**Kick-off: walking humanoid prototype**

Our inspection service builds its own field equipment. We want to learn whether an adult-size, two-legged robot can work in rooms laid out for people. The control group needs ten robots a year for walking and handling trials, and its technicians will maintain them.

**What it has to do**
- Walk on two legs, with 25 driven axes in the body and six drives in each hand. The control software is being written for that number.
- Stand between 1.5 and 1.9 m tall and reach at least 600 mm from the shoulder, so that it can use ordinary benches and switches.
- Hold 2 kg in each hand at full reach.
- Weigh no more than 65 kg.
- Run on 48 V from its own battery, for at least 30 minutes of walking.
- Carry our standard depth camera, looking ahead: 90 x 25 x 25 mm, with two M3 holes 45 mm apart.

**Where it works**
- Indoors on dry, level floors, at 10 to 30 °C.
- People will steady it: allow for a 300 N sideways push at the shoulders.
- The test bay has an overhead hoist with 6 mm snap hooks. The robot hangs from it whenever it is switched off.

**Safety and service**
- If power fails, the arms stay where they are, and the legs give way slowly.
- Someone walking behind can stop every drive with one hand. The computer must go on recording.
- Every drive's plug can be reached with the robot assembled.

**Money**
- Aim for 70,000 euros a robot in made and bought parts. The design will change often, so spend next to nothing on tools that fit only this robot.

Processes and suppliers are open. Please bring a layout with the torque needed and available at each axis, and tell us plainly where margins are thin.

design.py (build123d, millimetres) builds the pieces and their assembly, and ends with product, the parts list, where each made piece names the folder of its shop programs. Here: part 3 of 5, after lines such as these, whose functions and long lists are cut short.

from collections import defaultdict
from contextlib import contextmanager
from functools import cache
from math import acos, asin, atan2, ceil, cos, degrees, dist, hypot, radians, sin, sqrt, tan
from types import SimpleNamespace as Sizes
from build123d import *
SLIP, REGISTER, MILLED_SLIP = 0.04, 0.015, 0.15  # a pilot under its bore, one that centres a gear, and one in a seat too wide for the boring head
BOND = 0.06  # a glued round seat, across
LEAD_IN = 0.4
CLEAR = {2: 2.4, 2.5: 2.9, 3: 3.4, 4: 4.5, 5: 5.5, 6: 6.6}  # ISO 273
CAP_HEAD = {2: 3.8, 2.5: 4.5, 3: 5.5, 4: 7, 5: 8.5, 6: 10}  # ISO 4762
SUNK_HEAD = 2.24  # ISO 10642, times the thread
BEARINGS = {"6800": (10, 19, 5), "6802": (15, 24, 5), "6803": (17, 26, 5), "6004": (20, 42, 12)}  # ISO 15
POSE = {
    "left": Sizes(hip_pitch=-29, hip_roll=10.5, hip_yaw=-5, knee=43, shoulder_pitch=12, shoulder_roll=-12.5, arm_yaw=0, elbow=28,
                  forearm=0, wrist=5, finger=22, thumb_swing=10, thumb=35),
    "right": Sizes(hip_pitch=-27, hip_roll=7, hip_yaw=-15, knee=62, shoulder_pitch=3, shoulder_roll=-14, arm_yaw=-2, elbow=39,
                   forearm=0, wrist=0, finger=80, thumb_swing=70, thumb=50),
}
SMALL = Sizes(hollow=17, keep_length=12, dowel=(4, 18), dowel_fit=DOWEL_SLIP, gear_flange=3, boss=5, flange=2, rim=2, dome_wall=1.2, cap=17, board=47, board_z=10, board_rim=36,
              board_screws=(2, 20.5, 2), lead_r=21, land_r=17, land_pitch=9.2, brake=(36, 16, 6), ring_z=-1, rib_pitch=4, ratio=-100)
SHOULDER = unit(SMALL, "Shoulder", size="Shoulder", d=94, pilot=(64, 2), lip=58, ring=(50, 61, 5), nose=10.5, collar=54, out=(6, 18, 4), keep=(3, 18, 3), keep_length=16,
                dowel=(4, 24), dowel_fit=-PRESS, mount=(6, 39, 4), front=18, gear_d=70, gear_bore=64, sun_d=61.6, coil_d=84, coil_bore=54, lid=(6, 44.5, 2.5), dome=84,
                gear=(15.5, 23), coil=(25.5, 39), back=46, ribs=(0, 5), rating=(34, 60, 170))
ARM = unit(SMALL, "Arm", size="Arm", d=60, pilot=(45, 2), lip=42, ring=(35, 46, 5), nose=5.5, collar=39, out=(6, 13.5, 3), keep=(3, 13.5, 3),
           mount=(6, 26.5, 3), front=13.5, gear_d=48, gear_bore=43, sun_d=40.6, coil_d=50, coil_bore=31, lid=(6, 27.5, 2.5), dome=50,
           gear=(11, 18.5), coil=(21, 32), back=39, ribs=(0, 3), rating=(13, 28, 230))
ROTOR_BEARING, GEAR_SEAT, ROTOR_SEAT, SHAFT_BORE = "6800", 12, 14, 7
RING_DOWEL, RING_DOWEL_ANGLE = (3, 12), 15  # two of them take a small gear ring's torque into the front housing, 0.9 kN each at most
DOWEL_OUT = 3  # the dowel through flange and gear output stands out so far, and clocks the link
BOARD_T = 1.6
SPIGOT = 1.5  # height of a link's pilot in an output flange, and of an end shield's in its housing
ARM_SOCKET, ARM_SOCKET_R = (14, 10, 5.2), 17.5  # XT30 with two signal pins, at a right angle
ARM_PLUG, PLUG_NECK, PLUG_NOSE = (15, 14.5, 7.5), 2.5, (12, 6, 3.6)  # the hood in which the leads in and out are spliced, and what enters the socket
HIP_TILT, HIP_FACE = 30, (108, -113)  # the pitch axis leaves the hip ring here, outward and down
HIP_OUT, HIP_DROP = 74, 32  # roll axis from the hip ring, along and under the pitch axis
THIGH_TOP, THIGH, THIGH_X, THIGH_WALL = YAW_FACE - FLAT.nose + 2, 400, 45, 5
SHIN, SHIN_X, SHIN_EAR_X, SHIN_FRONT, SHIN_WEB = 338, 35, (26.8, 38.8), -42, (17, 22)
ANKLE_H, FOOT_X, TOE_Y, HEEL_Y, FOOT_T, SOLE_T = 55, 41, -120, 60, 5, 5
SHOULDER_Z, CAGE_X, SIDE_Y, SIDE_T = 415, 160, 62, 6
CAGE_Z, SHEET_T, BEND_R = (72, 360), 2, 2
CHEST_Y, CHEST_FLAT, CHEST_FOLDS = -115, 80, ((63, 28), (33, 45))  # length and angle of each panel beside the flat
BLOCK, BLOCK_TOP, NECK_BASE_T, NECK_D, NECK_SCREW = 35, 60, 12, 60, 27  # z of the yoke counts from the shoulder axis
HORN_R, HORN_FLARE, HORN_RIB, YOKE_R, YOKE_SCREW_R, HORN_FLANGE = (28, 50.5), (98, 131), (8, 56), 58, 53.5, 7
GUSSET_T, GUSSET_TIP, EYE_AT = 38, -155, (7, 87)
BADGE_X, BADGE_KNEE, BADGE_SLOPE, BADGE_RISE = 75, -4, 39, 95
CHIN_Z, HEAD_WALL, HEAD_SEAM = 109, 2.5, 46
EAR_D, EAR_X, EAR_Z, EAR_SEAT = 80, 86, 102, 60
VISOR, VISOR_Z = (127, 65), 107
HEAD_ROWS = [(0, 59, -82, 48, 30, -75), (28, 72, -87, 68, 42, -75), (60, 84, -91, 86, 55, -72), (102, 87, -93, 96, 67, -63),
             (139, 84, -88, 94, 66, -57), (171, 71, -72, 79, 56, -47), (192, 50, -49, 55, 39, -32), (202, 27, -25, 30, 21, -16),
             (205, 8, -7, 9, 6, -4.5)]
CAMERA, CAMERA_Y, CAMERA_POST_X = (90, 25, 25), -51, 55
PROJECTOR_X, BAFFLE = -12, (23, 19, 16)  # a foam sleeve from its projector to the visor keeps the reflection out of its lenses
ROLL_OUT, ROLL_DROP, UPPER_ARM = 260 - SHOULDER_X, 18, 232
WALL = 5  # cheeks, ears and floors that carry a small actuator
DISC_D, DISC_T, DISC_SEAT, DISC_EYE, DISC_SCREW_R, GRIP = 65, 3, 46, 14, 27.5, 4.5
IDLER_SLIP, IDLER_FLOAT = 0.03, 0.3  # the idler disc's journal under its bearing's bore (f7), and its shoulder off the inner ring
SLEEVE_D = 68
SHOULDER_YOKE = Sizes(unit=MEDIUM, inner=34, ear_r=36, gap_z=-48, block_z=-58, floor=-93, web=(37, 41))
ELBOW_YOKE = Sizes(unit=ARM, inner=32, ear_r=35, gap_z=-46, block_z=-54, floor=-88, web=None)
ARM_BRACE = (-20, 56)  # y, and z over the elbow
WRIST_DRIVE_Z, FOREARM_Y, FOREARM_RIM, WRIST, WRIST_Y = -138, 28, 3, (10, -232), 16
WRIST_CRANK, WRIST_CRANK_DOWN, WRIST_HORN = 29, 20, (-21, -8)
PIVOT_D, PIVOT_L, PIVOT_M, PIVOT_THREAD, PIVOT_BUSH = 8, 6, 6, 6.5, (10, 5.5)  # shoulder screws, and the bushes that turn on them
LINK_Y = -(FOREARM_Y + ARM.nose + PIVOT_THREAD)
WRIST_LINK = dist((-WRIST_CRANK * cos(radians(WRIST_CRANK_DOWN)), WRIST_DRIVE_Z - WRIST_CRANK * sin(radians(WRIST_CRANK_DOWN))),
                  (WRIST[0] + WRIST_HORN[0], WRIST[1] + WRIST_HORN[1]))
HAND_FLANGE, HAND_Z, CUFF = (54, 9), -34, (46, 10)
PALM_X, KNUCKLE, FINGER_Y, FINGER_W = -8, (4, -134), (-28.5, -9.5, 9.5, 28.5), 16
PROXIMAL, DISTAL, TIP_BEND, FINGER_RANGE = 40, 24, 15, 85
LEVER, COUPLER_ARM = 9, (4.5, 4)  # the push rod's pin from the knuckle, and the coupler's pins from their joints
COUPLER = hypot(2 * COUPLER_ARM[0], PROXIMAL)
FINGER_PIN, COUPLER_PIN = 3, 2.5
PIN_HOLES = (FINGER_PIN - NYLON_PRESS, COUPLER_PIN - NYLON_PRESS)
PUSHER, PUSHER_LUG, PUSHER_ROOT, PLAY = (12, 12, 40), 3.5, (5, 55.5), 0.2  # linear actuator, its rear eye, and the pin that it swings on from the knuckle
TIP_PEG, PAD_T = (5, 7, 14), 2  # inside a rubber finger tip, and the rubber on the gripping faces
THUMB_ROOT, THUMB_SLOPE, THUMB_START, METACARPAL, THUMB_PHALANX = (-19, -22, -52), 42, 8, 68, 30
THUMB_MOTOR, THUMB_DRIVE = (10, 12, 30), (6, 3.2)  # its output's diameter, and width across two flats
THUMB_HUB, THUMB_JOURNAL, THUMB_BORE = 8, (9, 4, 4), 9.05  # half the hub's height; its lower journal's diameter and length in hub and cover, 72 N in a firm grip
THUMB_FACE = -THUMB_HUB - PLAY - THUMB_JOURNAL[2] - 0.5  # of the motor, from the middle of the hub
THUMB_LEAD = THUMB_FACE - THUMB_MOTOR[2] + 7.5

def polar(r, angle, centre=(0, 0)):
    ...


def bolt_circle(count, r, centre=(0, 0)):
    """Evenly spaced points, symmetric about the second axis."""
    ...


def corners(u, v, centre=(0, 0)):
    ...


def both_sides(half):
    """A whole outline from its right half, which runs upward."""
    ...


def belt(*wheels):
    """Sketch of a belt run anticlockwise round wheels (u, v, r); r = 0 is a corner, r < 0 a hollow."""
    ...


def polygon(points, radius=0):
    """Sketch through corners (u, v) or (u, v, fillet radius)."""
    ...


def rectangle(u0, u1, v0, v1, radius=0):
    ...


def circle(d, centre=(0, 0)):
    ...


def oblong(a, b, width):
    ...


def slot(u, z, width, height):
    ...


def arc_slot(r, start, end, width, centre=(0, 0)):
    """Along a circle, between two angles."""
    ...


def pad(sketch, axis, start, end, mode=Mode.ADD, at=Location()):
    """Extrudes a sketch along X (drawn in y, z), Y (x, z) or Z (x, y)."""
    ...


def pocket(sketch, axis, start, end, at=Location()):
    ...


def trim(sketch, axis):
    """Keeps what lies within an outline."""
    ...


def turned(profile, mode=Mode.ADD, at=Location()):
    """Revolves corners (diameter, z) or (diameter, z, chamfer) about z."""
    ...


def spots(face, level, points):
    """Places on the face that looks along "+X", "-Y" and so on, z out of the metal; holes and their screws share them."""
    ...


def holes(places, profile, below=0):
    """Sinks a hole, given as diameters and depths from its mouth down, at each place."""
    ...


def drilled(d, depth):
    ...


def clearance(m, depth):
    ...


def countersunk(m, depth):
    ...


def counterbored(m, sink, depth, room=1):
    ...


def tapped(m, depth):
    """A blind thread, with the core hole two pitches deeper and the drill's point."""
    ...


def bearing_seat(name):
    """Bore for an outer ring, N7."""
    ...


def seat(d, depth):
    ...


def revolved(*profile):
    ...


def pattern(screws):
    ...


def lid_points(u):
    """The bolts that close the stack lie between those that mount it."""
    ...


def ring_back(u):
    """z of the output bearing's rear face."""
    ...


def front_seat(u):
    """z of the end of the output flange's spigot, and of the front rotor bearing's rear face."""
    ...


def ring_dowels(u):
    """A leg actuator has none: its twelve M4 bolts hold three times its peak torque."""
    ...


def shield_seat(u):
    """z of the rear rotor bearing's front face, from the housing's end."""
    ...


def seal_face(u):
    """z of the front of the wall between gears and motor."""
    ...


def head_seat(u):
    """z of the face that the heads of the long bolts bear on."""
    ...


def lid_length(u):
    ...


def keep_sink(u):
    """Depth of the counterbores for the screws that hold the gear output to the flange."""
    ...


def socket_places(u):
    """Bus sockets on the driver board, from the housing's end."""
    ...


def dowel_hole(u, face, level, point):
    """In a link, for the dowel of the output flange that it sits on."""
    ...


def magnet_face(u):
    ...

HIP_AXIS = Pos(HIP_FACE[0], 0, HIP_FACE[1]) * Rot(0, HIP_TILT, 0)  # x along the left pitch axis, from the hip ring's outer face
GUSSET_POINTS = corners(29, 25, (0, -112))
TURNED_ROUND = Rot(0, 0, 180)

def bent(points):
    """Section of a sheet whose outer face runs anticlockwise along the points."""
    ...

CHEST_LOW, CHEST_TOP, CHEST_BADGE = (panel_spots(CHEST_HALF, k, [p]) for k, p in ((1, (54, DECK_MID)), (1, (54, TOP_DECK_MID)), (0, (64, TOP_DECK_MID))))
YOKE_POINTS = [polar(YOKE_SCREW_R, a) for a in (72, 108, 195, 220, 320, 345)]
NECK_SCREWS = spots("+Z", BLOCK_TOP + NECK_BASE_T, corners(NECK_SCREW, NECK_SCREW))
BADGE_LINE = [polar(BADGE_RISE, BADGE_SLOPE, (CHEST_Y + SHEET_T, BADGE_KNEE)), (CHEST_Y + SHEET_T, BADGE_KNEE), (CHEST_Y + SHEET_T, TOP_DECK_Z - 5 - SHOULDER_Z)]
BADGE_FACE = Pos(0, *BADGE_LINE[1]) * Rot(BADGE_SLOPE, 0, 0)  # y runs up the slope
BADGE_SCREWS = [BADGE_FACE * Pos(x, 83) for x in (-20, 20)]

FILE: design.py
def make_gusset():
    """Holds the shoulder pitch actuator and a lifting eye; x = 0 lies on the side plate."""
    post_r, tip = 9, GUSSET_TIP
    root = sqrt((YOKE_R + 5) ** 2 - (post_r + 5) ** 2)
    with BuildPart() as part:
        pad(belt((0, 0, YOKE_R), (-36, tip + 6, 6), (36, tip + 6, 6)), "X", 0, GUSSET_T)
        pad(belt((post_r + 5, root, -5), (post_r, EYE_AT[1], 0), (-post_r, EYE_AT[1], 0), (-post_r - 5, root, -5), (0, 0, YOKE_R)), "X", 0, 2 * EYE_AT[0])
        trim(polygon([(0, tip), (7, tip), (GUSSET_T, -52), (GUSSET_T, 100), (0, 100)]), "Y")
        pocket(polygon([(-48.5, -56), (-36.5, tip + 6), (36.5, tip + 6), (48.5, -56)], 6.5), "X", 6, GUSSET_T)
        pocket(rectangle(-20, 20, tip + 14, -82, 6.5), "X", 0, 6)
        holes(spots("-X", 0, [(0, 0)]), seat(SHOULDER.d + 2, GUSSET_T - WALL))
        for start, end in ((0, 57), (123, 180)):
            pocket(arc_slot(SHOULDER.d / 2 + 1.5, start, end, 12), "X", 0, GUSSET_T - WALL)
        holes(spots("+X", GUSSET_T, [(0, 0)]), drilled(SHOULDER.pilot[0], WALL))
        holes(spots("+X", GUSSET_T, pattern(SHOULDER.mount)), countersunk(4, WALL))
        holes(spots("+X", GUSSET_T, YOKE_POINTS), clearance(4, GUSSET_T))
        holes(spots("+X", 6, GUSSET_POINTS), clearance(5, 6))
        pocket(rectangle(8, 30, 8, 46, 5.5), "Y", -YOKE_R, YOKE_R)
        holes(spots("-Y", -YOKE_R, [(18, -61)]), drilled(20, 2 * YOKE_R))
        holes(spots("-Y", -YOKE_R, [(14, -96)]), drilled(4.5, 2 * YOKE_R))
        holes(spots("+Z", EYE_AT[1], [(EYE_AT[0], 0)]), tapped(8, 16))
    return part.part


def make_badge_plate():
    with BuildPart() as part:
        pad(bent(BADGE_LINE), "X", -BADGE_X, BADGE_X)
        for s in (1, -1):
            pocket(polygon([(s * BADGE_X, 52), (s * BLOCK, BADGE_RISE), (s * BADGE_X, BADGE_RISE)]), "Z", -SHEET_T, 0, BADGE_FACE)
        holes(BADGE_SCREWS, clearance(4, SHEET_T))
        holes([BADGE_FACE * Pos(p) for p in corners(65, 18, (0, 28))], clearance(3, SHEET_T))
        holes(spots("-Y", CHEST_Y + SHEET_T, [(x, -33) for x in (-64, 0, 64)]), clearance(3, SHEET_T))
        holes([Pos(0, 0, -SHOULDER_Z) * p for p in CHEST_BADGE], clearance(3, SHEET_T), below=SHEET_T)
    return part.part


def make_badge():
    with BuildPart() as part:
        with BuildSketch():
            Ellipse(32, 24)
        extrude(amount=6)
        chamfer(part.edges().sort_by(Axis.Z)[-1], 1)
    return part.part


# ================================================================ neck and head; the head's z counts from its chin
COLLAR_H = 22
HEAD_SCREWS = spots("+Y", NECK_D / 2 + 5, [(0, 8), (0, 17)])
CAP_POINTS = both_sides([(62, 62), (58, 146)])


def make_neck():
    base, top = BLOCK_TOP + NECK_BASE_T, CHIN_Z + COLLAR_H
    with BuildPart() as part:
        pad(rectangle(-BLOCK, BLOCK, -BLOCK, BLOCK, 3), "Z", BLOCK_TOP, base)
        turned([(0, base), (NECK_D, base), (NECK_D, top, 0.8), (0, top)])
        holes(spots("+Z", top, [(0, 0)]), drilled(NECK_D - 10, top - BLOCK_TOP))
        holes(NECK_SCREWS, counterbored(5, 5.5, NECK_BASE_T))
        holes([Pos(0, 0, CHIN_Z) * p for p in HEAD_SCREWS], drilled(4, 12))
    return part.part


@cache
def head_body(wall):
    """The head's skin, or with a wall the room inside it."""
    sections = []
    for z, w, front, back, x, y in HEAD_ROWS:
        k = 1 - wall / HEAD_ROWS[3][1]
        at = lambda u, v: (u * k, v * k, EAR_Z + (z - EAR_Z) * (1 - wall / EAR_Z))
        face = [(x, y), (0.55 * x, front + 0.24 * (y - front)), (0, front)]
        skull = [(x, y), (x + 0.72 * (w - x), y / 2), (w, 0), (0.96 * w, 0.4 * back), (0.66 * w, 0.82 * back), (0, back)]
        sections.append(Wire([Edge.make_spline([at(*p) for p in both_sides(line)], parameters=list(range(2 * len(line) - 1))) for line in (face, skull)]))
    return Solid.make_loft(sections)


def visor_outline(gap=0):
    return slot(0, VISOR_Z, VISOR[0] - 2 * gap, VISOR[1] - 2 * gap)


def make_head_shell():
    with BuildPart(mode=Mode.PRIVATE) as room:
        add(head_body(HEAD_WALL))
        pocket(circle(NECK_D + 10), "Z", 0, COLLAR_H + 3)
        for x, z in CAP_POINTS:
            pocket(oblong((x, z), (1.6 * x, z), 9), "Y", HEAD_SEAM - 14, HEAD_SEAM + 1)
        for s in (1, -1):
            pocket(oblong((s * CAMERA_POST_X, VISOR_Z), (s * 100, VISOR_Z), 9), "Y", CAMERA_Y - 10, CAMERA_Y)
            pocket(circle(EAR_D - 8, (0, EAR_Z)), "X", s * (EAR_X - 9), s * 100)
    with BuildPart() as part:
        add(head_body(0))
        pad(circle(EAR_D, (0, EAR_Z)), "X", -EAR_X, EAR_X)
        add(room.part, mode=Mode.SUBTRACT)
        pocket(rectangle(-100, 100, -5, 210), "Y", HEAD_SEAM, 120)
        pocket(visor_outline(), "Y", -120, CAMERA_Y - 11)
        for s, face in ((1, "+X"), (-1, "-X")):
            pocket(circle(EAR_D + 1, (0, EAR_Z)), "X", s * EAR_X, s * 100)
            holes(spots(face, s * EAR_X, [(0, EAR_Z)]), drilled(EAR_SEAT + 0.3, 12))
        holes(spots("-Z", 0, [(0, 0)]), [*seat(NECK_D + 0.3, COLLAR_H), (NECK_D - 10, COLLAR_H), (NECK_D - 10, COLLAR_H + 4)])
        holes(HEAD_SCREWS, [(8.5, -2), (8.5, 0.5), (CLEAR[4], 0.5), (CLEAR[4], 7)])
        holes(spots("+Y", HEAD_SEAM, CAP_POINTS), drilled(2.3, 11))
        holes(spots("+Y", CAMERA_Y, [(s * CAMERA_POST_X, VISOR_Z) for s in (1, -1)]), drilled(2.3, 9))
    return part.part


def make_head_cap():
    with BuildPart(mode=Mode.PRIVATE) as room:
        add(head_body(HEAD_WALL))
        for x, z in CAP_POINTS:
            pocket(oblong((x, z), (1.6 * x, z), 11), "Y", HEAD_SEAM - 1, 120)
    with BuildPart() as part:
        add(head_body(0))
        add(room.part, mode=Mode.SUBTRACT)
        pocket(rectangle(-100, 100, -5, 210), "Y", -120, HEAD_SEAM)
        holes(spots("-Y", HEAD_SEAM, CAP_POINTS), [(3.3, 0), (3.3, 3), (7, 3), (7, 60)])
    return part.part


def make_visor():
    with BuildPart(mode=Mode.PRIVATE) as room:
        add(head_body(HEAD_WALL))
        for centre in corners(27, VISOR[1] / 2 - 6.5, (0, VISOR_Z)):
            pocket(circle(11, centre), "Y", -120, -80)
    with BuildPart() as part:
        add(head_body(0))
        add(room.part, mode=Mode.SUBTRACT)
        pad(visor_outline(0.1), "Y", -120, CAMERA_Y - 11, Mode.INTERSECT)
    return part.part


EAR_PROFILE = [(EAR_SEAT - 5, -5), (EAR_SEAT, -5, LEAD_IN), (EAR_SEAT, 0), (EAR_D, 0), (EAR_D, 1.5), (EAR_D - 8, 3.5), (56, 3.5), (50, 5.5), (0, 5.5), (0, 2), (EAR_SEAT - 12, 2), (EAR_SEAT - 5, 0)]


def make_ear():
    with BuildPart() as part:
        turned(EAR_PROFILE)
    return part.part


CAMERA_POINTS = [(-22.5, 0), (22.5, 0)]  # the depth camera's two M3 holes, 45 apart


def make_camera_bracket():
    with BuildPart() as part:
        pad(slot(0, 0, 2 * CAMERA_POST_X + 14, 14), "Z", 0, SHEET_T)
        holes(spots("+Z", SHEET_T, [*CAMERA_POINTS, (-CAMERA_POST_X, 0), (CAMERA_POST_X, 0)]), clearance(3, SHEET_T))
    return part.part


def make_baffle():
    """Foam, as it lies against the visor; in the head's frame."""
    d, bore, length = BAFFLE
    with BuildPart() as part:
        pad(circle(d, (PROJECTOR_X, VISOR_Z)) - circle(bore, (PROJECTOR_X, VISOR_Z)), "Y", CAMERA_Y - CAMERA[1] - length, CAMERA_Y - CAMERA[1])
        add(head_body(HEAD_WALL), mode=Mode.INTERSECT)
    return part.part


def make_camera():
    w, d, h = CAMERA
    with BuildPart() as part:
        pad(slot(0, 0, w, h), "Z", -d, 0)
        holes(spots("+Z", 0, CAMERA_POINTS), drilled(3, 5))
        holes(spots("-Z", -d, [(x, 0) for x in (-32, PROJECTOR_X, 12, 32)]), drilled(9, 1))
    return part.part


# ================================================================ arm
DISC_IN = 2 * WALL + 1 - ARM.nose  # from a cheek's outer face to the actuator's output
DISC_OUTSIDE = [(40, GRIP - DISC_IN), (43, DISC_T), (DISC_D, DISC_T, 0.6), (DISC_D, 0), (DISC_SEAT - SLIP, 0), (DISC_SEAT - SLIP, -DISC_IN, LEAD_IN)]
DRIVE_DISC_PROFILE = [(DISC_EYE, GRIP - DISC_IN), *DISC_OUTSIDE, (SMALL.hollow - SLIP, -DISC_IN), (SMALL.hollow - SLIP, -DISC_IN - SPIGOT, LEAD_IN), (DISC_EYE, -DISC_IN - SPIGOT)]
IDLER_JOURNAL, IDLER_SHOULDER = BEARINGS["6802"][0] - IDLER_SLIP, WALL + 1 - IDLER_FLOAT
IDLER_DISC_PROFILE = [(10, GRIP - DISC_IN), *DISC_OUTSIDE, (17.5, -DISC_IN), (17.5, -IDLER_SHOULDER), (IDLER_JOURNAL, -IDLER_SHOULDER), (IDLER_JOURNAL, -11, LEAD_IN), (10, -11)]
DISC_POINTS = [(y, x) for x, y in bolt_circle(6, DISC_SCREW_R)]


def cheek_y(yoke):
    """Inner and outer face of the cheeks that a yoke turns between."""
    return yoke.inner + WALL + 1, yoke.inner + 2 * WALL + 1


def make_disc(driven):
    with BuildPart() as part:
        turned(DRIVE_DISC_PROFILE if driven else IDLER_DISC_PROFILE)
        holes(spots("+Z", DISC_T, DISC_POINTS), countersunk(3, DISC_T))
        if driven:
            holes(spots("+Z", GRIP - DISC_IN, pattern(ARM.out)), countersunk(3, GRIP))
            dowel_hole(ARM, "-Z", -DISC_IN, (0, ARM.out[1]))
    return part.part


def disc_seats(axis, level, centre):
    for sign, s in (("+", 1), ("-", -1)):
        holes(spots(sign + axis, s * level, [centre]), seat(DISC_SEAT, WALL))
        holes(spots(sign + axis, s * level, [(centre[0] + u, centre[1] + v) for u, v in DISC_POINTS]), drilled(3, WALL))


FORK_BASE_T, SHOULDER_GRIP = 12, 9.5
WEB_TOP, WEB_PORT, WEB_WINDOW = -12, (0, -38), (26, 20)  # the shoulder yoke's outer web, and the window in it for a plug and a finger


def make_shoulder_fork():
    """x along the pitch axis, from the actuator's output face."""
    (inner, outer), cheek_r, roll = cheek_y(SHOULDER_YOKE), 41, (ROLL_OUT, -ROLL_DROP)
    top, bottom = cheek_r - ROLL_DROP, -46
    with BuildPart() as part:
        pad(belt((0, top, 0), (0, bottom, 0), (*roll, cheek_r)), "Y", -outer, outer)
        pad(belt((-outer, 0, 0), (outer, 0, 0), (outer, top, 0), (0, 14, 34), (-outer, top, 0)), "X", 0, FORK_BASE_T)
        pocket(rectangle(-inner, inner, -80, 80), "X", FORK_BASE_T, 120)
        pad(circle(SHOULDER.hollow - SLIP), "X", -SPIGOT, 0)
        pad(circle(10, (0, 40)), "X", FORK_BASE_T, FORK_BASE_T + 6)
        holes(spots("+X", FORK_BASE_T, pattern(SHOULDER.out)), counterbored(4, FORK_BASE_T - SHOULDER_GRIP, FORK_BASE_T))
        dowel_hole(SHOULDER, "-X", 0, (0, SHOULDER.out[1]))
        disc_seats("Y", outer, roll)
        holes(spots("-Y", -outer, [(6, -37)]), drilled(8, 2 * outer))
        holes(spots("-Y", -outer, [(FORK_BASE_T + 3, 0), (FORK_BASE_T + 3, -27), (ROLL_OUT + 37, -ROLL_DROP)]), drilled(2.5, WALL))
        for centre_y in (-34, 34):
            pocket(slot(centre_y, -3, 13, 52), "X", 0, FORK_BASE_T - 4)
        pocket(arc_slot(35.5, 55, 125, 13), "X", 0, FORK_BASE_T - 4)
    return part.part


def make_yoke(yoke):
    """Two ears round one actuator, along y and driving at -y, over a windowed sleeve for the next."""
    inner, outer, r, bottom = yoke.inner, yoke.inner + WALL, yoke.ear_r, yoke.floor - WALL
    half, (_, bearing_d, bearing_w) = SLEEVE_D / 2, BEARINGS["6802"]
    with BuildPart() as part:
        if yoke.web:
            pad(belt((-half, yoke.block_z, 0), (yoke.web[1], yoke.block_z, 0), (yoke.web[1], WEB_TOP, 0), (0, 0, r), (-half - 10, -16, -10)), "Y", -outer, outer)
            pocket(rectangle(-inner, inner - 1, WEB_TOP, 60, 8.5), "X", 0, 60)
            pocket(slot(*WEB_PORT, *WEB_WINDOW), "X", 0, yoke.web[1])
        else:
            pad(belt((-half, yoke.block_z, 0), (half, yoke.block_z, 0), (half, yoke.gap_z + 2, 0), (half + 4, -33, -10), (0, 0, r), (-half - 4, -33, -10), (-half, yoke.gap_z + 2, 0)), "Y", -outer, outer)
        pocket(rectangle(-inner, inner - 1, yoke.gap_z, 60, 8.5), "X", -60, yoke.web[0] if yoke.web else 60)
        pad(circle(SLEEVE_D), "Z", bottom, yoke.block_z)
        pocket(circle(ARM.d + 0.6), "Z", yoke.floor, 60)
        window = rectangle(-17, 17, yoke.floor + 7, yoke.block_z - 5, 4.5)
        for axis in "XY":
            pocket(window, axis, -half, half)
        if yoke.web:
            holes(spots("-Y", -outer, [(x, yoke.block_z + 5) for x in (-12, 12)]), tapped(2.5, 3))
        else:
            holes(spots("-X", -half, [(y, yoke.floor + 3.5) for y in (-5, 5)]), drilled(2.5, 6))
        holes(spots("-Z", bottom, [(0, 0)]), drilled(ARM.pilot[0], WALL))
        holes(spots("-Z", bottom, [(y, x) for x, y in pattern(ARM.mount)]), countersunk(3, WALL))
        holes(spots("-Y", -outer, [(0, 0)]), drilled(yoke.unit.pilot[0], WALL))
        holes(spots("-Y", -outer, [(z, x) for x, z in pattern(yoke.unit.mount)]), countersunk(3, WALL))
        holes(spots("+Y", outer, [(0, 0)]), [*seat(bearing_seat("6802"), bearing_w), (bearing_d - 3, bearing_w), (bearing_d - 3, bearing_w + 1)])
    return part.part


UPPER_ARM_TOP, UPPER_ARM_GRIP = SHOULDER_YOKE.floor - ARM.nose, 14.5
FOREARM_TOP, FOREARM_GRIP = ELBOW_YOKE.floor - ARM.nose, 9.5


def make_upper_arm():
    """Origin on the shoulder roll axis; a channel that is open to the front."""
    (inner, outer), top, back, elbow = cheek_y(ELBOW_YOKE), UPPER_ARM_TOP - 9, 34, (0, -UPPER_ARM)
    with BuildPart() as part:
        pad(belt((-back, top, 0), (-back, top - 6, 0), (-88, -160, -60), (*elbow, 36), (back, -185, 0), (back, top, 0)), "X", -outer, outer)
        pocket(rectangle(-inner, inner, -300, UPPER_ARM_TOP - UPPER_ARM_GRIP, 6.5), "Y", -60, back - 4)
        pocket(rectangle(-inner, inner, -300, 42 - UPPER_ARM, 6.5), "Y", 0, 60)
        for z in (-134, -167):
            pocket(rectangle(-27, 27, z - 12, z + 12, 6.5), "Y", 0, 60)
        pocket(polygon([(-24, top - 12), (22, top - 12), (22, 44 - UPPER_ARM), (-10, 46 - UPPER_ARM), (-10, -160)], 6.5), "X", -outer, outer)
        pad(circle(SLEEVE_D - 1), "Z", top, UPPER_ARM_TOP)
        pad(circle(ARM.hollow - SLIP), "Z", UPPER_ARM_TOP, UPPER_ARM_TOP + SPIGOT)
        pocket(circle(SLEEVE_D - 7) - circle(ARM.collar), "Z", top, UPPER_ARM_TOP)
        holes(spots("+Z", UPPER_ARM_TOP, pattern(ARM.out)), clearance(3, UPPER_ARM_GRIP))
        dowel_hole(ARM, "+Z", UPPER_ARM_TOP, (0, ARM.out[1]))
        disc_seats("X", outer, elbow)
        for face, s in (("+X", 1), ("-X", -1)):
            holes(spots(face, s * outer, [(ARM_BRACE[0], ARM_BRACE[1] - UPPER_ARM)]), clearance(3, WALL))
    return part.part


@cache
def make_forearm():
    """Origin on the elbow axis: two truss plates and an outer spine, with the wrist actuator between them."""
    drive, outer, tip_y, ear_y = (0, WRIST_DRIVE_Z), FOREARM_Y + WALL, WRIST_Y + 0.1, WRIST_Y + PIVOT_L - 0.1
    outline = belt((36, FOREARM_TOP, 0), (-31, FOREARM_TOP, 0), (-31, FOREARM_TOP - 12, 0), (*drive, 36), (-42, -203, -38), (*WRIST, 11), (-8, -178, 50))
    with BuildPart() as part:
        pad(outline, "Y", -outer, outer)
        trim(polygon(both_sides([(ear_y, -250), (ear_y, -216, 20), (outer, -176, 20), (outer, FOREARM_TOP)])), "X")
        neck, flare = (tip_y, -214.5, 24), (FOREARM_Y, -175, 15)
        pocket(polygon(both_sides([(tip_y, -260), neck, flare, (FOREARM_Y, FOREARM_TOP - FOREARM_GRIP, 6.5)])), "X", -60, 32)
        pocket(polygon(both_sides([(tip_y, -260), neck, ((neck[0] + flare[0]) / 2, (neck[1] + flare[1]) / 2, 6.5)])), "X", 32, 60)
        pad(outline & polygon([(-40, FOREARM_TOP), (-40, FOREARM_TOP - 3), (33, FOREARM_TOP - 3, 4.5), (38.5, -167), (50, -167), (50, FOREARM_TOP)]), "Y", -outer - FOREARM_RIM, -outer)
        pocket(polygon([(4, -182), (36, -166), (22, -214)], 5), "Y", -outer, outer)
        pocket(arc_slot(34.5, 30, 330, 5, drive), "Y", -outer, 1.5 - outer)  # it leaves a round boss for the actuator
        for start in (246, 278):
            pocket(arc_slot(33, start, start + 16, 5, drive), "Y", -outer, -FOREARM_Y + 1)
        holes(spots("-Y", -outer, [(WRIST[0] + x, WRIST[1] + 10) for x in (-6, 10)]), drilled(2, outer))
        pad(circle(ARM.hollow - SLIP), "Z", FOREARM_TOP, FOREARM_TOP + SPIGOT)
        holes(spots("+Z", FOREARM_TOP, pattern(ARM.out)), clearance(3, FOREARM_GRIP))
        dowel_hole(ARM, "+Z", FOREARM_TOP, (0, ARM.out[1]))
        holes(spots("-Y", -outer, [drive]), drilled(ARM.pilot[0], WALL))
        holes(spots("-Y", -outer, bolt_circle(6, ARM.mount[1], drive)), countersunk(3, WALL))
        holes(spots("+Y", outer, [drive]), seat(ARM.d + 1, WALL + 2))
        holes([*spots("-Y", -ear_y, [WRIST]), *spots("+Y", ear_y, [WRIST])], seat(PIVOT_BUSH[0], PIVOT_L))
    return part.part


def make_wrist_crank():
    with BuildPart() as part:
        pad(belt((0, 0, 22), (0, WRIST_CRANK, 7.5)), "Z", 0, GRIP)
        pad(circle(13, (0, WRIST_CRANK)), "Z", GRIP, PIVOT_THREAD)
        pad(circle(ARM.hollow - SLIP), "Z", -SPIGOT, 0)
        holes(spots("+Z", GRIP, [(0, 0)]), drilled(DISC_EYE, GRIP + SPIGOT))
        holes(spots("+Z", GRIP, pattern(ARM.out)), countersunk(3, GRIP))
        dowel_hole(ARM, "-Z", 0, (0, ARM.out[1]))
        holes(spots("+Z", PIVOT_THREAD, [(0, WRIST_CRANK)]), drilled(PIVOT_M, PIVOT_THREAD))
    return part.part


@cache
def make_wrist_link():
    """Flat in x, y, and cranked to clear the forearm's tip."""
    end, knee = -WRIST_LINK, (-7, 18 - WRIST_LINK)
    with BuildPart() as part:
        pad(belt((0, 0, 7.5), (-9.5, -12, -5), (-12.5, knee[1] + 9, -5), (*knee, 5), (-12.5, end + 8.5, -4), (0, end, 7.5), (7.5, end + 13.5, -7), (8.5, -11.5, -5)), "Z", 0.1, PIVOT_L - 0.1)
        holes(spots("+Z", PIVOT_L - 0.1, [(0, 0), (0, end)]), seat(PIVOT_BUSH[0], PIVOT_L))
        holes(spots("+Z", PIVOT_L - 0.1, [knee]), drilled(3, PIVOT_L))
    return part.part


HAND_CENTRE = (-WRIST[0], 0)
FLANGE_SCREW = spots("-Y", -HAND_FLANGE[0] / 2, [(0, HAND_FLANGE[1] / 2)])  # closes the spare hole in the rim
CUFF_SCREWS = [*spots("-Y", -HAND_FLANGE[0] / 2 - 1, [(0, -5)]), *spots("+Y", HAND_FLANGE[0] / 2 + 1, [(0, -5)])]


@cache
def make_hand_mount():
    """Origin on the wrist axis; its horn takes the link."""
    d, t = HAND_FLANGE
    top = HAND_Z + t
    with BuildPart() as part:
        pad(belt((9, top, 0), (0, 0, 9), (*WRIST_HORN, 6.5), (WRIST_HORN[0] - 6.5, top, 0)), "Y", -WRIST_Y, WRIST_Y)
        pad(circle(13, WRIST_HORN), "Y", LINK_Y, -WRIST_Y)
        pad(circle(d, HAND_CENTRE), "Z", HAND_Z, top)
        pad(circle(CUFF[0], HAND_CENTRE), "Z", HAND_Z - CUFF[1], HAND_Z)
        holes(spots("-Z", HAND_Z - CUFF[1], [HAND_CENTRE]), drilled(32, CUFF[1] + t - 3))
        holes(spots("-Y", -WRIST_Y, [(0, -17)]), drilled(8, 2 * WRIST_Y))
        holes([*spots("-Y", -WRIST_Y, [(0, 0)]), *spots("+Y", WRIST_Y, [(0, 0)]), *spots("-Y", LINK_Y, [WRIST_HORN])], tapped(PIVOT_M, 8))
        holes([Pos(*HAND_CENTRE, HAND_Z) * p for p in CUFF_SCREWS], drilled(3, 17))
        holes([Pos(*HAND_CENTRE, HAND_Z) * p for p in FLANGE_SCREW], [(CAP_HEAD[3] + 1, 0), (CAP_HEAD[3] + 1, 2), (3, 2), (3, 12)])
    return part.part


# ================================================================ hand
PALM_END, PALM_BACK = KNUCKLE[1] + 11, 16
LEVER_PIN = polar(LEVER, FINGER_RANGE / 2)  # of the open finger
PUSHER_TOP, PUSHER_BACK = PUSHER_ROOT[1] - PUSHER_LUG, 14.6  # its case's rear end over the knuckle, and the room that it swings in behind the knuckle
PUSHER_LEAD = (PUSHER_ROOT[0] - 4.5, PUSHER_TOP)
PALM_PADS = {"Palm pad": ((32, 26, PAD_T, 10), (PALM_X - 6, 13, -82)), "Palm strip": ((70, 9, PAD_T, 4), (PALM_X - 3 + PLAY, 0, -116))}  # sizes and place
FINGER_PAD, FINGER_PAD_AT = (13, 15.6, PAD_T, 2), (-8, 0, -20)
COVER_SCREWS = spots("-X", PALM_X - 3, [(-19, -108), (19, -108), (14, -56)])
COUPLER_ROOT, COUPLER_END = (-COUPLER_ARM[0], COUPLER_ARM[1]), COUPLER_ARM
HAND_PORT = (25.5, -19)  # radius and z of the cuff's sockets
HAND_PORTS = [*spots("+X", HAND_PORT[0], [(0, HAND_PORT[1])]), *spots("+Y", HAND_PORT[0], [(0, HAND_PORT[1])])]  # for service, and behind it for the arm's lead


def lofted(rows):
    """Through rounded rectangles (z, x0, x1, half width, corner radius)."""
    loft([Pos(0, 0, z) * rectangle(x0, x1, -y, y, r) for z, x0, x1, y, r in rows])


@cache
def make_palm():
    """Cuff, back of the hand and knuckles; open toward the palm for the finger drives."""
    pitch, top, back = FINGER_Y[1] - FINGER_Y[0], KNUCKLE[1] + PUSHER_TOP, KNUCKLE[0] + PUSHER_BACK
    with BuildPart() as part:
        lofted([(-26, -15, 16, 18, 9), (-46, -16, 19, 31, 9), (-72, -16, 20.5, 39.5, 8), (-100, -16, 21.5, 41.5, 7), (PALM_END, -16, 20.5, 41.5, 7)])
        pocket(rectangle(-50, 50, -140, -20), "X", -30, PALM_X)
        with BuildSketch(Plane.XZ):
            with BuildLine():
                bulb = Spline((HAND_FLANGE[0] / 2 + 1, 0), (28.5, -13), (24, -27), (16.5, -39))
                Polyline(bulb @ 1, (0, -39), (0, 0), bulb @ 0)
            make_face()
        revolve(axis=Axis.Z)
        for y in (*(f - pitch / 2 for f in FINGER_Y), FINGER_Y[-1] + pitch / 2):
            half = (pitch - FINGER_W) / 2 - PLAY
            pad(belt((*KNUCKLE, 9.5), (KNUCKLE[0] + 9.5, PALM_END + 1, 0), (KNUCKLE[0] - 9.5, PALM_END + 1, 0)), "Y", y - half - 1.5 * (y < -30), y + half + 1.5 * (y > 30))
        turned([(0, 0), (CUFF[0] + 0.3, 0), (CUFF[0] + 0.3, -CUFF[1] - 0.5), (44, -CUFF[1] - 0.5), (44, -22), (24, -36), (0, -36)], Mode.SUBTRACT)
        pocket(polygon(both_sides([(34, top + 8), (33, -70), (23, -48), (12, -42)])), "X", PALM_X, PALM_BACK)
        pocket(rectangle(-34, 34, top - 9, top + 8), "X", PALM_X, KNUCKLE[0] + PUSHER_LEAD[0] + 1.5)  # for the leads
        pocket(rectangle(-4, 10, -8, 8, 3), "Z", -50, -30)
        for y in FINGER_Y:
            pocket(rectangle(y - PUSHER[1] / 2 - 0.3, y + PUSHER[1] / 2 + 0.3, PALM_END, top + 0.8), "X", PALM_X, back)
            pocket(rectangle(y - 2.3, y + 2.3, top, top + 8), "X", PALM_X, PALM_BACK)
        pad(circle(7, (14, -56)), "X", PALM_X, PALM_BACK + 1)
        holes(COVER_SCREWS, drilled(1.7, 8), below=3)
        holes(spots("-Y", -50, [KNUCKLE]), drilled(PIN_HOLES[0], 100))
        holes(spots("-Y", -50, [(KNUCKLE[0] + x, KNUCKLE[1] + z) for x, z in (COUPLER_ROOT, PUSHER_ROOT)]), drilled(PIN_HOLES[1], 100))
        holes(CUFF_SCREWS, [(SUNK_HEAD * 3, -2), *countersunk(3, 6)])
        holes(HAND_PORTS, [(13, -6), (13, 0), (10.1, 0), (10.1, 8)])
    return part.part


@cache
def make_palm_cover():
    """Ball of the hand. The thumb swings between its ear and a bearing in its boss, over the motor's seat."""
    x, y, z = THUMB_ROOT
    w, d, h = THUMB_MOTOR
    low, high, face = z - THUMB_HUB - PLAY, z + THUMB_HUB + PLAY, z + THUMB_FACE
    with BuildPart() as part:
        pad(polygon(both_sides([(40, PALM_END + 1), (39, -76), (28, -40)]), 5), "X", PALM_X - 3 + PLAY, PALM_X)
        loft([Plane.YZ.offset(level) * rectangle(-8 + k, 34 - k, -100 + k, -64 - k, 10) for level, k in ((PALM_X - 2, 0), (PALM_X - 6, 4))])
        pad(circle(19, (x, y)), "Z", face - h, low)
        pad(rectangle(x, PALM_X, y - 6, y + 6), "Z", face - h, low)
        pad(belt((x, y, 5), (PALM_X, y - 5, 0), (PALM_X, y + 5, 0)), "Z", high, high + 3.5)
        pocket(rectangle(x - w / 2 - 0.1, x + w / 2 + 0.1, y - d / 2 - 0.1, y + d / 2 + 0.1), "Z", face - h, face)
        holes(spots("+Z", high + 4, [(x, y)]), drilled(FINGER_PIN + PLAY, 5))
        holes(spots("-Z", face, [(x, y)]), drilled(THUMB_BORE, low - face))
        holes(spots("+X", PALM_X, [(y, z + THUMB_LEAD)]), drilled(4, 8))
        holes(COVER_SCREWS, drilled(2.6, 3))
    return part.part

@cache
def make_pusher(rod):
    """Micro linear actuator with an eye at each end, so that it takes no side load. Each part's origin is its eye, and it pushes along -y."""
    w, d, h = PUSHER
    with BuildPart() as part:
        if rod:
            pad(circle(4), "Y", 2, 32)
            pad(circle(5.6), "Z", -2.1, 2.1)
        else:
            pad(rectangle(-w / 2, w / 2, -d / 2, d / 2, 1), "Y", -PUSHER_LUG - h, -PUSHER_LUG)
            pad(belt((0, 0, 2.8), (-2.8, -PUSHER_LUG, 0), (2.8, -PUSHER_LUG, 0)), "Z", -2.1, 2.1)
            holes(spots("-Y", -PUSHER_LUG - h, [(0, 0)]), drilled(4.1, 26.5))
        holes(spots("+Z", 2.1, [(0, 0)]), drilled(COUPLER_PIN + 0.05, 4.2))
    return part.part


def knuckle(length, fork):
    """Root of a digit, about y at the origin; the push rod's eye is pinned in its slot."""
    half = FINGER_W / 2
    pad(belt((0, 0, 9), (0, -length, 8.3 if fork else 7)), "Y", -half, half)
    pad(belt((0, 0, 8), (*LEVER_PIN, 3.4)), "Y", -half, half)
    trim(rectangle(-11, 11, -half, half, 4.5), "Z")
    pocket(belt((-12, 12, 0), (-12, -9, 0), (12, -9, 0), (12, 12, 0)), "Y", -2.3, 2.3)
    holes(spots("-Y", -half, [LEVER_PIN]), drilled(PIN_HOLES[1], FINGER_W))
    holes(spots("-Y", -half, [(0, 0)]), drilled(FINGER_PIN + PLAY, FINGER_W))


@cache
def make_proximal():
    half, r = FINGER_W / 2, hypot(*COUPLER_ROOT)
    start = degrees(atan2(*COUPLER_ROOT[::-1]))
    with BuildPart() as part:
        knuckle(PROXIMAL, True)
        pocket(rectangle(-12, 6.7, -2.3, 2.3), "Z", -PROXIMAL, 0)
        pocket(rectangle(-12, 12, -4.7, 4.7), "Z", -PROXIMAL - 12, 10 - PROXIMAL)
        pocket(arc_slot(r, start, start + FINGER_RANGE, COUPLER_PIN + 3 * PLAY), "Y", -half, half)
        pocket(rectangle(-12, FINGER_PAD_AT[0], -half, half), "Z", FINGER_PAD_AT[2] - 8, FINGER_PAD_AT[2] + 8)
        holes(spots("-Y", -half, [(0, -PROXIMAL)]), drilled(PIN_HOLES[0], FINGER_W))
    return part.part


def tip_frame(length):
    return Pos(0, 0, -length) * Rot(0, TIP_BEND, 0)


def tip_seat(length):
    pocket(rectangle(-20, 20, -20, 20), "Z", -30, 0, tip_frame(length))
    w, d, h = TIP_PEG
    pad(rectangle(-w / 2, w / 2, -d / 2, d / 2, 1), "Z", -h, 1, at=tip_frame(length))


@cache
def make_distal():
    with BuildPart() as part:
        pad(belt((0, 0, 8.3), (0, -13, 6.5)), "Y", -4.5, 4.5)
        lofted([(-9, -7, 7.5, 7.8, 4.5), (-DISTAL - 4, -6.8, 6.8, 7.3, 5)])
        pocket(belt((-12, 12, 0), (-12, -3, 0), (12, -7.5, 0), (12, 12, 0)), "Y", -1.4, 1.4)
        tip_seat(DISTAL)
        holes(spots("-Y", -5, [(0, 0)]), drilled(FINGER_PIN + PLAY, 10))
        holes(spots("-Y", -5, [COUPLER_END]), drilled(PIN_HOLES[1], 10))
    return part.part


@cache
def make_finger_tip():
    """Rubber, glued over the bone's peg."""
    w, d, h = (size + PLAY for size in TIP_PEG)
    with BuildPart() as part:
        lofted([(0, -6.9, 6.9, 7.3, 5), (-12, -6.6, 6, 7, 5), (-19, -5, 4.2, 5.6, 4), (-22, -2.4, 1.6, 2.8, 1.8)])
        extrude(rectangle(-w / 2 - 0.15, w / 2 + 0.15, -d / 2 - 0.15, d / 2 + 0.15, 1.2), -h, taper=0.6, mode=Mode.SUBTRACT)
    return part.part


@cache
def make_coupler():
    with BuildPart() as part:
        pad(belt((0, 0, 2.4), (-5.2, -4.5, -4), (-5.2, 4.5 - COUPLER, -4), (0, -COUPLER, 2.4), (5.2, 4.5 - COUPLER, -4), (5.2, -4.5, -4)), "Z", -1, 1)
        holes(spots("+Z", 1, [(0, 0), (0, -COUPLER)]), drilled(COUPLER_PIN + 0.1, 2))
    return part.part


THUMB_KNUCKLE = Pos(-THUMB_START, 0, 0) * Rot(0, THUMB_SLOPE, 0) * Pos(0, 0, -METACARPAL) * Rot(0, 0, 180)


def two_flats(play=0):
    d, width = (size + play for size in THUMB_DRIVE)
    return circle(d) & rectangle(-d, d, -width / 2, width / 2)


def make_metacarpal():
    """Origin on the swing axis; it holds the actuator that bends the thumb."""
    with BuildPart(mode=Mode.PRIVATE) as limb:
        lofted([(METACARPAL + 3, -5, 9, 6.5, 5), (54, -9, 16.5, 9.5, 5), (32, -11, 17, 11, 6), (11, -9.5, 16.5, 11, 5)])
        for s in (1, -1):
            pad(belt((0, 0, 8), (9, 12, 0), (-5, 12, 0)), "Y", s * (FINGER_W / 2 + PLAY), s * 10.6)
        pocket(rectangle(PUSHER_ROOT[0] - PUSHER[0] / 2 - 0.4, PUSHER_BACK, -PUSHER[1] / 2 - 0.3, PUSHER[1] / 2 + 0.3), "Z", 0, PUSHER_TOP + 0.8)
        pocket(rectangle(PUSHER_ROOT[0] - 3.5, PUSHER_ROOT[0] + 3.5, -2.3, 2.3), "Z", 0, PUSHER_ROOT[1] + 3.5)
        holes(spots("-Y", -12, [(0, 0)]), drilled(PIN_HOLES[0], 24))
        holes(spots("-Y", -12, [PUSHER_ROOT]), drilled(PIN_HOLES[1], 24))
        holes(spots("+Z", METACARPAL + 8, [(PUSHER_LEAD[0], 0)]), drilled(3, METACARPAL + 8 - PUSHER_TOP))
    with BuildPart() as part:
        add(THUMB_KNUCKLE * limb.part)
        pad(circle(15), "Z", -THUMB_HUB, THUMB_HUB)
        pocket(circle(20.6), "Z", -50, -THUMB_HUB)
        holes(spots("+Z", THUMB_HUB, [(0, 0)]), drilled(PIN_HOLES[0], 2 * THUMB_HUB))
        pocket(two_flats(PLAY), "Z", -THUMB_HUB, 1.2)  # the motor's tang lies loose in it, and takes no side load
        holes(spots("-Z", -THUMB_HUB, [(0, 0)]), drilled(THUMB_JOURNAL[0] + BOND, THUMB_JOURNAL[1]))
    return part.part


THUMB_JOURNAL_ENDS = (-THUMB_HUB - PLAY - THUMB_JOURNAL[2], THUMB_JOURNAL[1] - THUMB_HUB)
THUMB_JOURNAL_PROFILE = [*((THUMB_JOURNAL[0], z, 0.3) for z in THUMB_JOURNAL_ENDS), *((THUMB_DRIVE[0] + 3 * PLAY, z) for z in THUMB_JOURNAL_ENDS[::-1])]


def make_thumb_journal():
    """It comes up through the motor's seat, and is bonded in the metacarpal; the motor's tang passes through it."""
    with BuildPart() as part:
        turned(THUMB_JOURNAL_PROFILE)
    return part.part


def make_thumb_phalanx():
    with BuildPart() as part:
        knuckle(THUMB_PHALANX, False)
        tip_seat(THUMB_PHALANX)
    return part.part


@cache
def make_thumb_motor(shaft):
    """Micro gear motor; z = 0 is its face."""
    w, d, h = THUMB_MOTOR
    with BuildPart() as part:
        if shaft:
            pad(circle(3), "Z", -4, PLAY)
            pad(two_flats(), "Z", PLAY, 1 - THUMB_FACE)
        else:
            pad(rectangle(-w / 2, w / 2, -d / 2, d / 2, 1), "Z", -h, 0)
            holes(spots("+Z", 0, [(0, 0)]), drilled(3.1, 4.1))
    return part.part


@cache
def make_hand_controller():
    with BuildPart() as part:
        pad(rectangle(-13, 13, -10, 10, 2), "Z", 0, 5)
    return part.part


def make_hand_socket():
    """M8 circular socket."""
    return revolved((0, -6), (10, -6), (10, 0), (12, 0), (12, 2), (9, 2), (9, 5, 0.5), (0, 5))


# ================================================================ putting it together
PLACES, BODIES, JOINTS = defaultdict(list), defaultdict(list), {}
JOINS, LOOPS, COUPLES, DRIVES, CABLES, TOOLS, SCREWS, STEPS = [], [], [], [], [], [], {}, [[]]
X, Y, Z = (1, 0, 0), (0, 1, 0), (0, 0, 1)
FRONT, DOWN, INWARD = (0, -1, 0), (0, 0, -1), (-1, 0, 0)
HANDED = {"Hip fork", "Thigh", "Knee crank", "Shin", "Horn", "Shoulder yoke", "Forearm", "Wrist link", "Hand mount", "Palm", "Palm cover"}
# These are their own mirror image once turned round.
TURNED_FOR_RIGHT = {**dict.fromkeys(("Gusset", "Side plate", "Shoulder fork", "Proximal", "Distal", "Finger tip", "Metacarpal", "Thumb phalanx"), TURNED_ROUND),
                    **dict.fromkeys(("Knee rod", "Upper ankle rod"), Rot(0, 180, 0))}


class Link:
    """A frame on one body. It is worked out for the left side; side -1 mirrors what is put on it."""

    def __init__(self, body, frame, side=1):
        self.body, self.frame, self.side = body, frame, side

    def __mul__(self, location):
        return Link(self.body, self.frame * location, self.side)

    def point(self, p=(0, 0, 0)):
        x, y, z = (self.frame * Pos(*p)).position
        return [self.side * x, y, z]

    def way(self, direction):
        return [round(a - b, 12) for a, b in zip(self.point(direction), self.point())]

    def axis(self, direction):
        return [self.side * v for v in self.way(direction)]

    def local(self, other, p=(0, 0, 0)):
        """A point of another link in this one's frame."""
        return (self.frame.inverse() * other.frame * Pos(*p)).position

    def add(self, piece):
        plane = Plane(self.frame)
        mirror_of = lambda v: Vector(self.side * v.X, v.Y, v.Z)
        at = Plane(mirror_of(plane.origin), mirror_of(plane.x_dir) * self.side, mirror_of(plane.z_dir)).location
        if self.side < 0:
            at *= TURNED_FOR_RIGHT.get(piece, Location())
        if piece in HANDED:
            piece += " left" if self.side > 0 else " right"
        PLACES[piece].append(at)
        BODIES[self.body].append(f"{piece}-{len(PLACES[piece])}")
        return BODIES[self.body][-1]

    def step(self, copies, *moves):
        """Moves lead from the place outward."""
        if len(moves) == 1:
            STEPS[-1].append({"put": copies, "from": self.way(Vector(moves[0]).normalized()), "travel": round(Vector(moves[0]).length, 1)})
        else:
            STEPS[-1].append({"put": copies, "path": [self.way(move) for move in moves]})

    def put(self, piece, *moves, **joined):
        copy = self.add(piece)
        self.step([copy], *(moves or [(0, 0, 60)]))
        JOINS.extend([copy, other, how] for how, other in joined.items())
        return copy

    @contextmanager
    def group(self, name, *moves):
        STEPS.append([])
        yield
        steps = STEPS.pop()
        STEPS[-1].append({"group": name, "steps": steps})
        self.step(["@" + name], *moves)

    def screws(self, places, kind, m, length, below=0, then=None):
        """then: a link and a move in its frame, for screws that are brought in from the side."""
        piece = f"{kind} screw {'M' * (kind != 'Tapping')}{m}x{length}"
        SCREWS[piece] = kind, m, length
        by_way = defaultdict(list)
        for at in places:
            link = self * at * Pos(0, 0, -below)
            by_way[tuple(round(v, 2) for v in link.way(Z))].append((link, link.add(piece)))
        for copies in by_way.values():
            link = copies[0][0]
            aside = [link.local(then[0], then[1]) - link.local(then[0])] if then else []
            link.step([copy for _, copy in copies], (0, 0, length + 1), *map(tuple, aside))

    def joint(self, name, moves, kind, direction, value, limits):
        JOINTS[name] = {"name": name, "type": kind, "on": self.body, "moves": moves, "at": self.point(), "axis": self.way(direction) if kind == "slide" else self.axis(direction)}
        if limits:
            JOINTS[name]["range"] = [round(limit - value, 2) for limit in limits]

    def hinge(self, name, moves, direction, angle=0, limits=None):
        self.joint(name, moves, "hinge", direction, angle, limits)
        return Link(moves, self.frame * Location((0, 0, 0), direction, angle), self.side)

    def on(self, body):
        return Link(body, self.frame, self.side)


def facing(origin, z, y):
    return Plane(origin, Vector(y).cross(Vector(z)), z).location


def aimed(link, target, z):
    """A rod's frame: its eye at the link's origin, its shank along -y to the target."""
    y = -Vector(target).normalized()
    return link * facing((0, 0, 0), (Vector(z) - y * y.dot(Vector(z))).normalized(), y)


def solve(miss, low, high):
    """Where a linkage closes, between two angles."""
    for _ in range(40):
        middle = (low + high) / 2
        low, high = (middle, high) if (miss(middle) > 0) == (miss(low) > 0) else (low, middle)
    return low


def bearing(name, outer, inner_body, move, housing=None, piece=None):
    """Both rings go in together, pressed into the housing if one is named; gives the inner one."""
    rings = [outer.add(f"{piece or 'Bearing ' + name} outer ring"), outer.on(inner_body).add(f"{piece or 'Bearing ' + name} inner ring")]
    outer.step(rings, move)
    JOINS.extend([[rings[0], housing, "press"]] * bool(housing))
    return rings[1]


def fit_dowel(u, out, flange):
    """It is pressed while the flange can be backed up, or else slides in and is shut in by the link."""
    (out * Pos(0, u.out[1], u.nose + DOWEL_OUT - u.dowel[1])).put("Dowel {}x{}".format(*u.dowel), (0, 0, 30), **({"press": flange} if u.dowel_fit < 0 else {}))


def plug_in(board):
    (board * Pos(0, ARM_SOCKET_R, 0)).put("Arm plug", (0, PLUG_NOSE[1] + 2, 0))


def actuator(u, joint, case, out, *moves, follows=None, dowel=fit_dowel):
    """Builds an actuator aside, as a closed unit, and puts it in. case and out: its mounting frame, on the body of its housing and of its output."""
    planetary, leg = u.ratio > 0, u.size == "Leg"
    rotor, end, coil = case.hinge(f"{joint} rotor", f"{joint} rotor", Z), case * Pos(0, 0, -u.back), Pos(0, 0, -u.coil[0])
    width, behind, rear_seat = BEARINGS[ROTOR_BEARING][2], (0, 0, -u.back - 25), -u.back + shield_seat(u)
    with case.group(f"{joint} actuator", *moves):
        nose = case.put(f"{u.ends} front housing")
        for point in ring_dowels(u):
            (case * Pos(*point, 0.2 - u.front - u.gear_flange)).put("Dowel {}x{}".format(*RING_DOWEL), (0, 0, -20), press=nose)
        race = bearing(None, case * Pos(0, 0, ring_back(u)), out.body, behind, nose, f"{u.size} output bearing")
        flange = out.put(f"{u.size} output flange", (0, 0, 30), press=race)
        if u.dowel_fit < 0:
            dowel(u, out, flange)
        (out * Pos(0, 0, front_seat(u) + width)).put("Wave washer", behind)
        front = bearing(ROTOR_BEARING, out * Pos(0, 0, front_seat(u)), rotor.body, behind)
        case.put(f"{u.size} bearing spacer", behind)
        output = out.put(f"{u.name} {'planet carrier' if planetary else 'flexspline'}", behind)
        if u.dowel_fit > 0:
            dowel(u, out, flange)
        out.screws(spots("+Z", u.nose, pattern(u.keep)), "Cap", u.keep[2], u.keep_length, below=keep_sink(u))
        case.put(f"{u.name} {'ring gear' if planetary else 'circular spline'}", behind)  # its flange is set in liquid gasket
        with case.group(f"{joint} rotor set", behind):
            shaft = rotor.put(f"{u.name} rotor shaft", press=front)
            sun = rotor.put(f"{u.name} {'sun gear' if planetary else 'wave generator'}", (0, 0, 30), glue=shaft)
        with case.group(f"{joint} motor set", behind):
            housing = case.put(f"{u.housing} housing")
            (case * Pos(0, 0, seal_face(u))).put("Shaft seal", (0, 0, 30), press=housing)
            stator = (case * coil).put(f"{u.motor} stator", behind, glue=housing)
        magnets = (rotor * coil).put(f"{u.motor} rotor", behind, glue=shaft)
        if not planetary:
            (rotor * Pos(0, 0, rear_seat)).put("Brake hub", (0, 0, -20), glue=shaft)
        with case.group(f"{joint} shield set", (0, 0, -25)):
            shield = end.put(f"{u.size} end shield")
            JOINS.append([bearing(ROTOR_BEARING, case * Pos(0, 0, rear_seat - width), rotor.body, (0, 0, 20), shield), shaft, "press"])
            if not leg:
                (end * facing((0, -u.lead_r, SPIGOT), DOWN, Y)).put("Lead grommet", (0, 0, -20), glue=shield)
            if not planetary:
                (case * Pos(0, 0, rear_seat)).put("Brake", (0, 0, 20), glue=shield)
        (rotor * Pos(0, 0, rear_seat - width - 1.5)).put("Rotor encoder ring", (0, 0, -15), glue=shaft)
        with out.group(f"{joint} encoder", (0, 0, u.back + 30)):  # it slides in after the rotor's bearings, for its bore is the anvil's way to them
            (out * Pos(0, 0, magnet_face(u))).put("Encoder magnet 4", (0, 0, -10), glue=out.put(f"{u.name} encoder rod", glue=flange))
        with case.group(f"{joint} driver", (0, 0, -20)):
            board = (end * Pos(0, 0, -u.board_z) * Rot(0, 180, 0)).put("Leg driver board" if leg else "Arm driver board")
            for at in socket_places(u):
                (end * at).put("Leg socket" if leg else "Arm socket", (0, 0, -20), solder=board)
        end.screws(spots("-Z", -u.board_z - BOARD_T, pattern(u.board_screws)), "Cap", u.board_screws[2], 6)
        end.put(f"{u.ends} cover", (0, 0, -30))
        case.screws(spots("-Z", head_seat(u), lid_points(u)), "Cap", u.lid[2], lid_length(u))
    turning = JOINTS[follows or joint]
    sense = round(Vector(turning["axis"]).dot(Vector(case.axis(Z)))) * (1 if turning["moves"] == out.body else -1)
    COUPLES.append({"follows": f"{joint} rotor", "drive": turning["name"], "ratio": sense * u.ratio, "between": [sun, output], "unit": True})
    rated, peak, speed = u.rating
    DRIVES.append({"joint": joint, "by": [stator, magnets], "rated": rated, "peak": peak, "speed": speed, "brake": not planetary})
    wire_motor(u, end)
    return end * Pos(0, 0, -u.board_z - BOARD_T)


def share_through(motors, *leverages):
    """Rates the last drive at its joint, behind the cranks and rods."""
    drive, gain = DRIVES[-1], motors * min(leverages)
    drive.update(rated=int(gain * drive["rated"]), peak=int(gain * drive["peak"]), speed=int(drive["speed"] / max(leverages)))


def tie_bolts(u, case, length):
    case.screws(spots("-Z", head_seat(u), pattern(u.mount)), "Cap", u.mount[2], length)


def mount_screws(u, case):
    case.screws(spots("+Z", WALL, pattern(u.mount)), "Countersunk", u.mount[2], 10 if u.mount[2] == 3 else 12)


def output_screws(u, out, grip, length, kind="Cap", then=None):
    out.screws(spots("+Z", u.nose + grip, pattern(u.out)), kind, u.out[2], length, then=then)


def leg_turns(q):
    """From the pelvis to the ankle centre, in the shin's frame."""
    return (HIP_AXIS * Rot(q.hip_pitch, 0, 0) * Pos(HIP_OUT, 0, -HIP_DROP) * Rot(0, q.hip_roll - HIP_TILT, 0) * Rot(0, 0, q.hip_yaw) * Pos(0, 0, -THIGH)
            * Rot(q.knee, 0, 0) * Pos(0, 0, -SHIN))


PELVIS_Z = ANKLE_H - leg_turns(POSE["left"]).position.Z  # the left sole stands on the floor
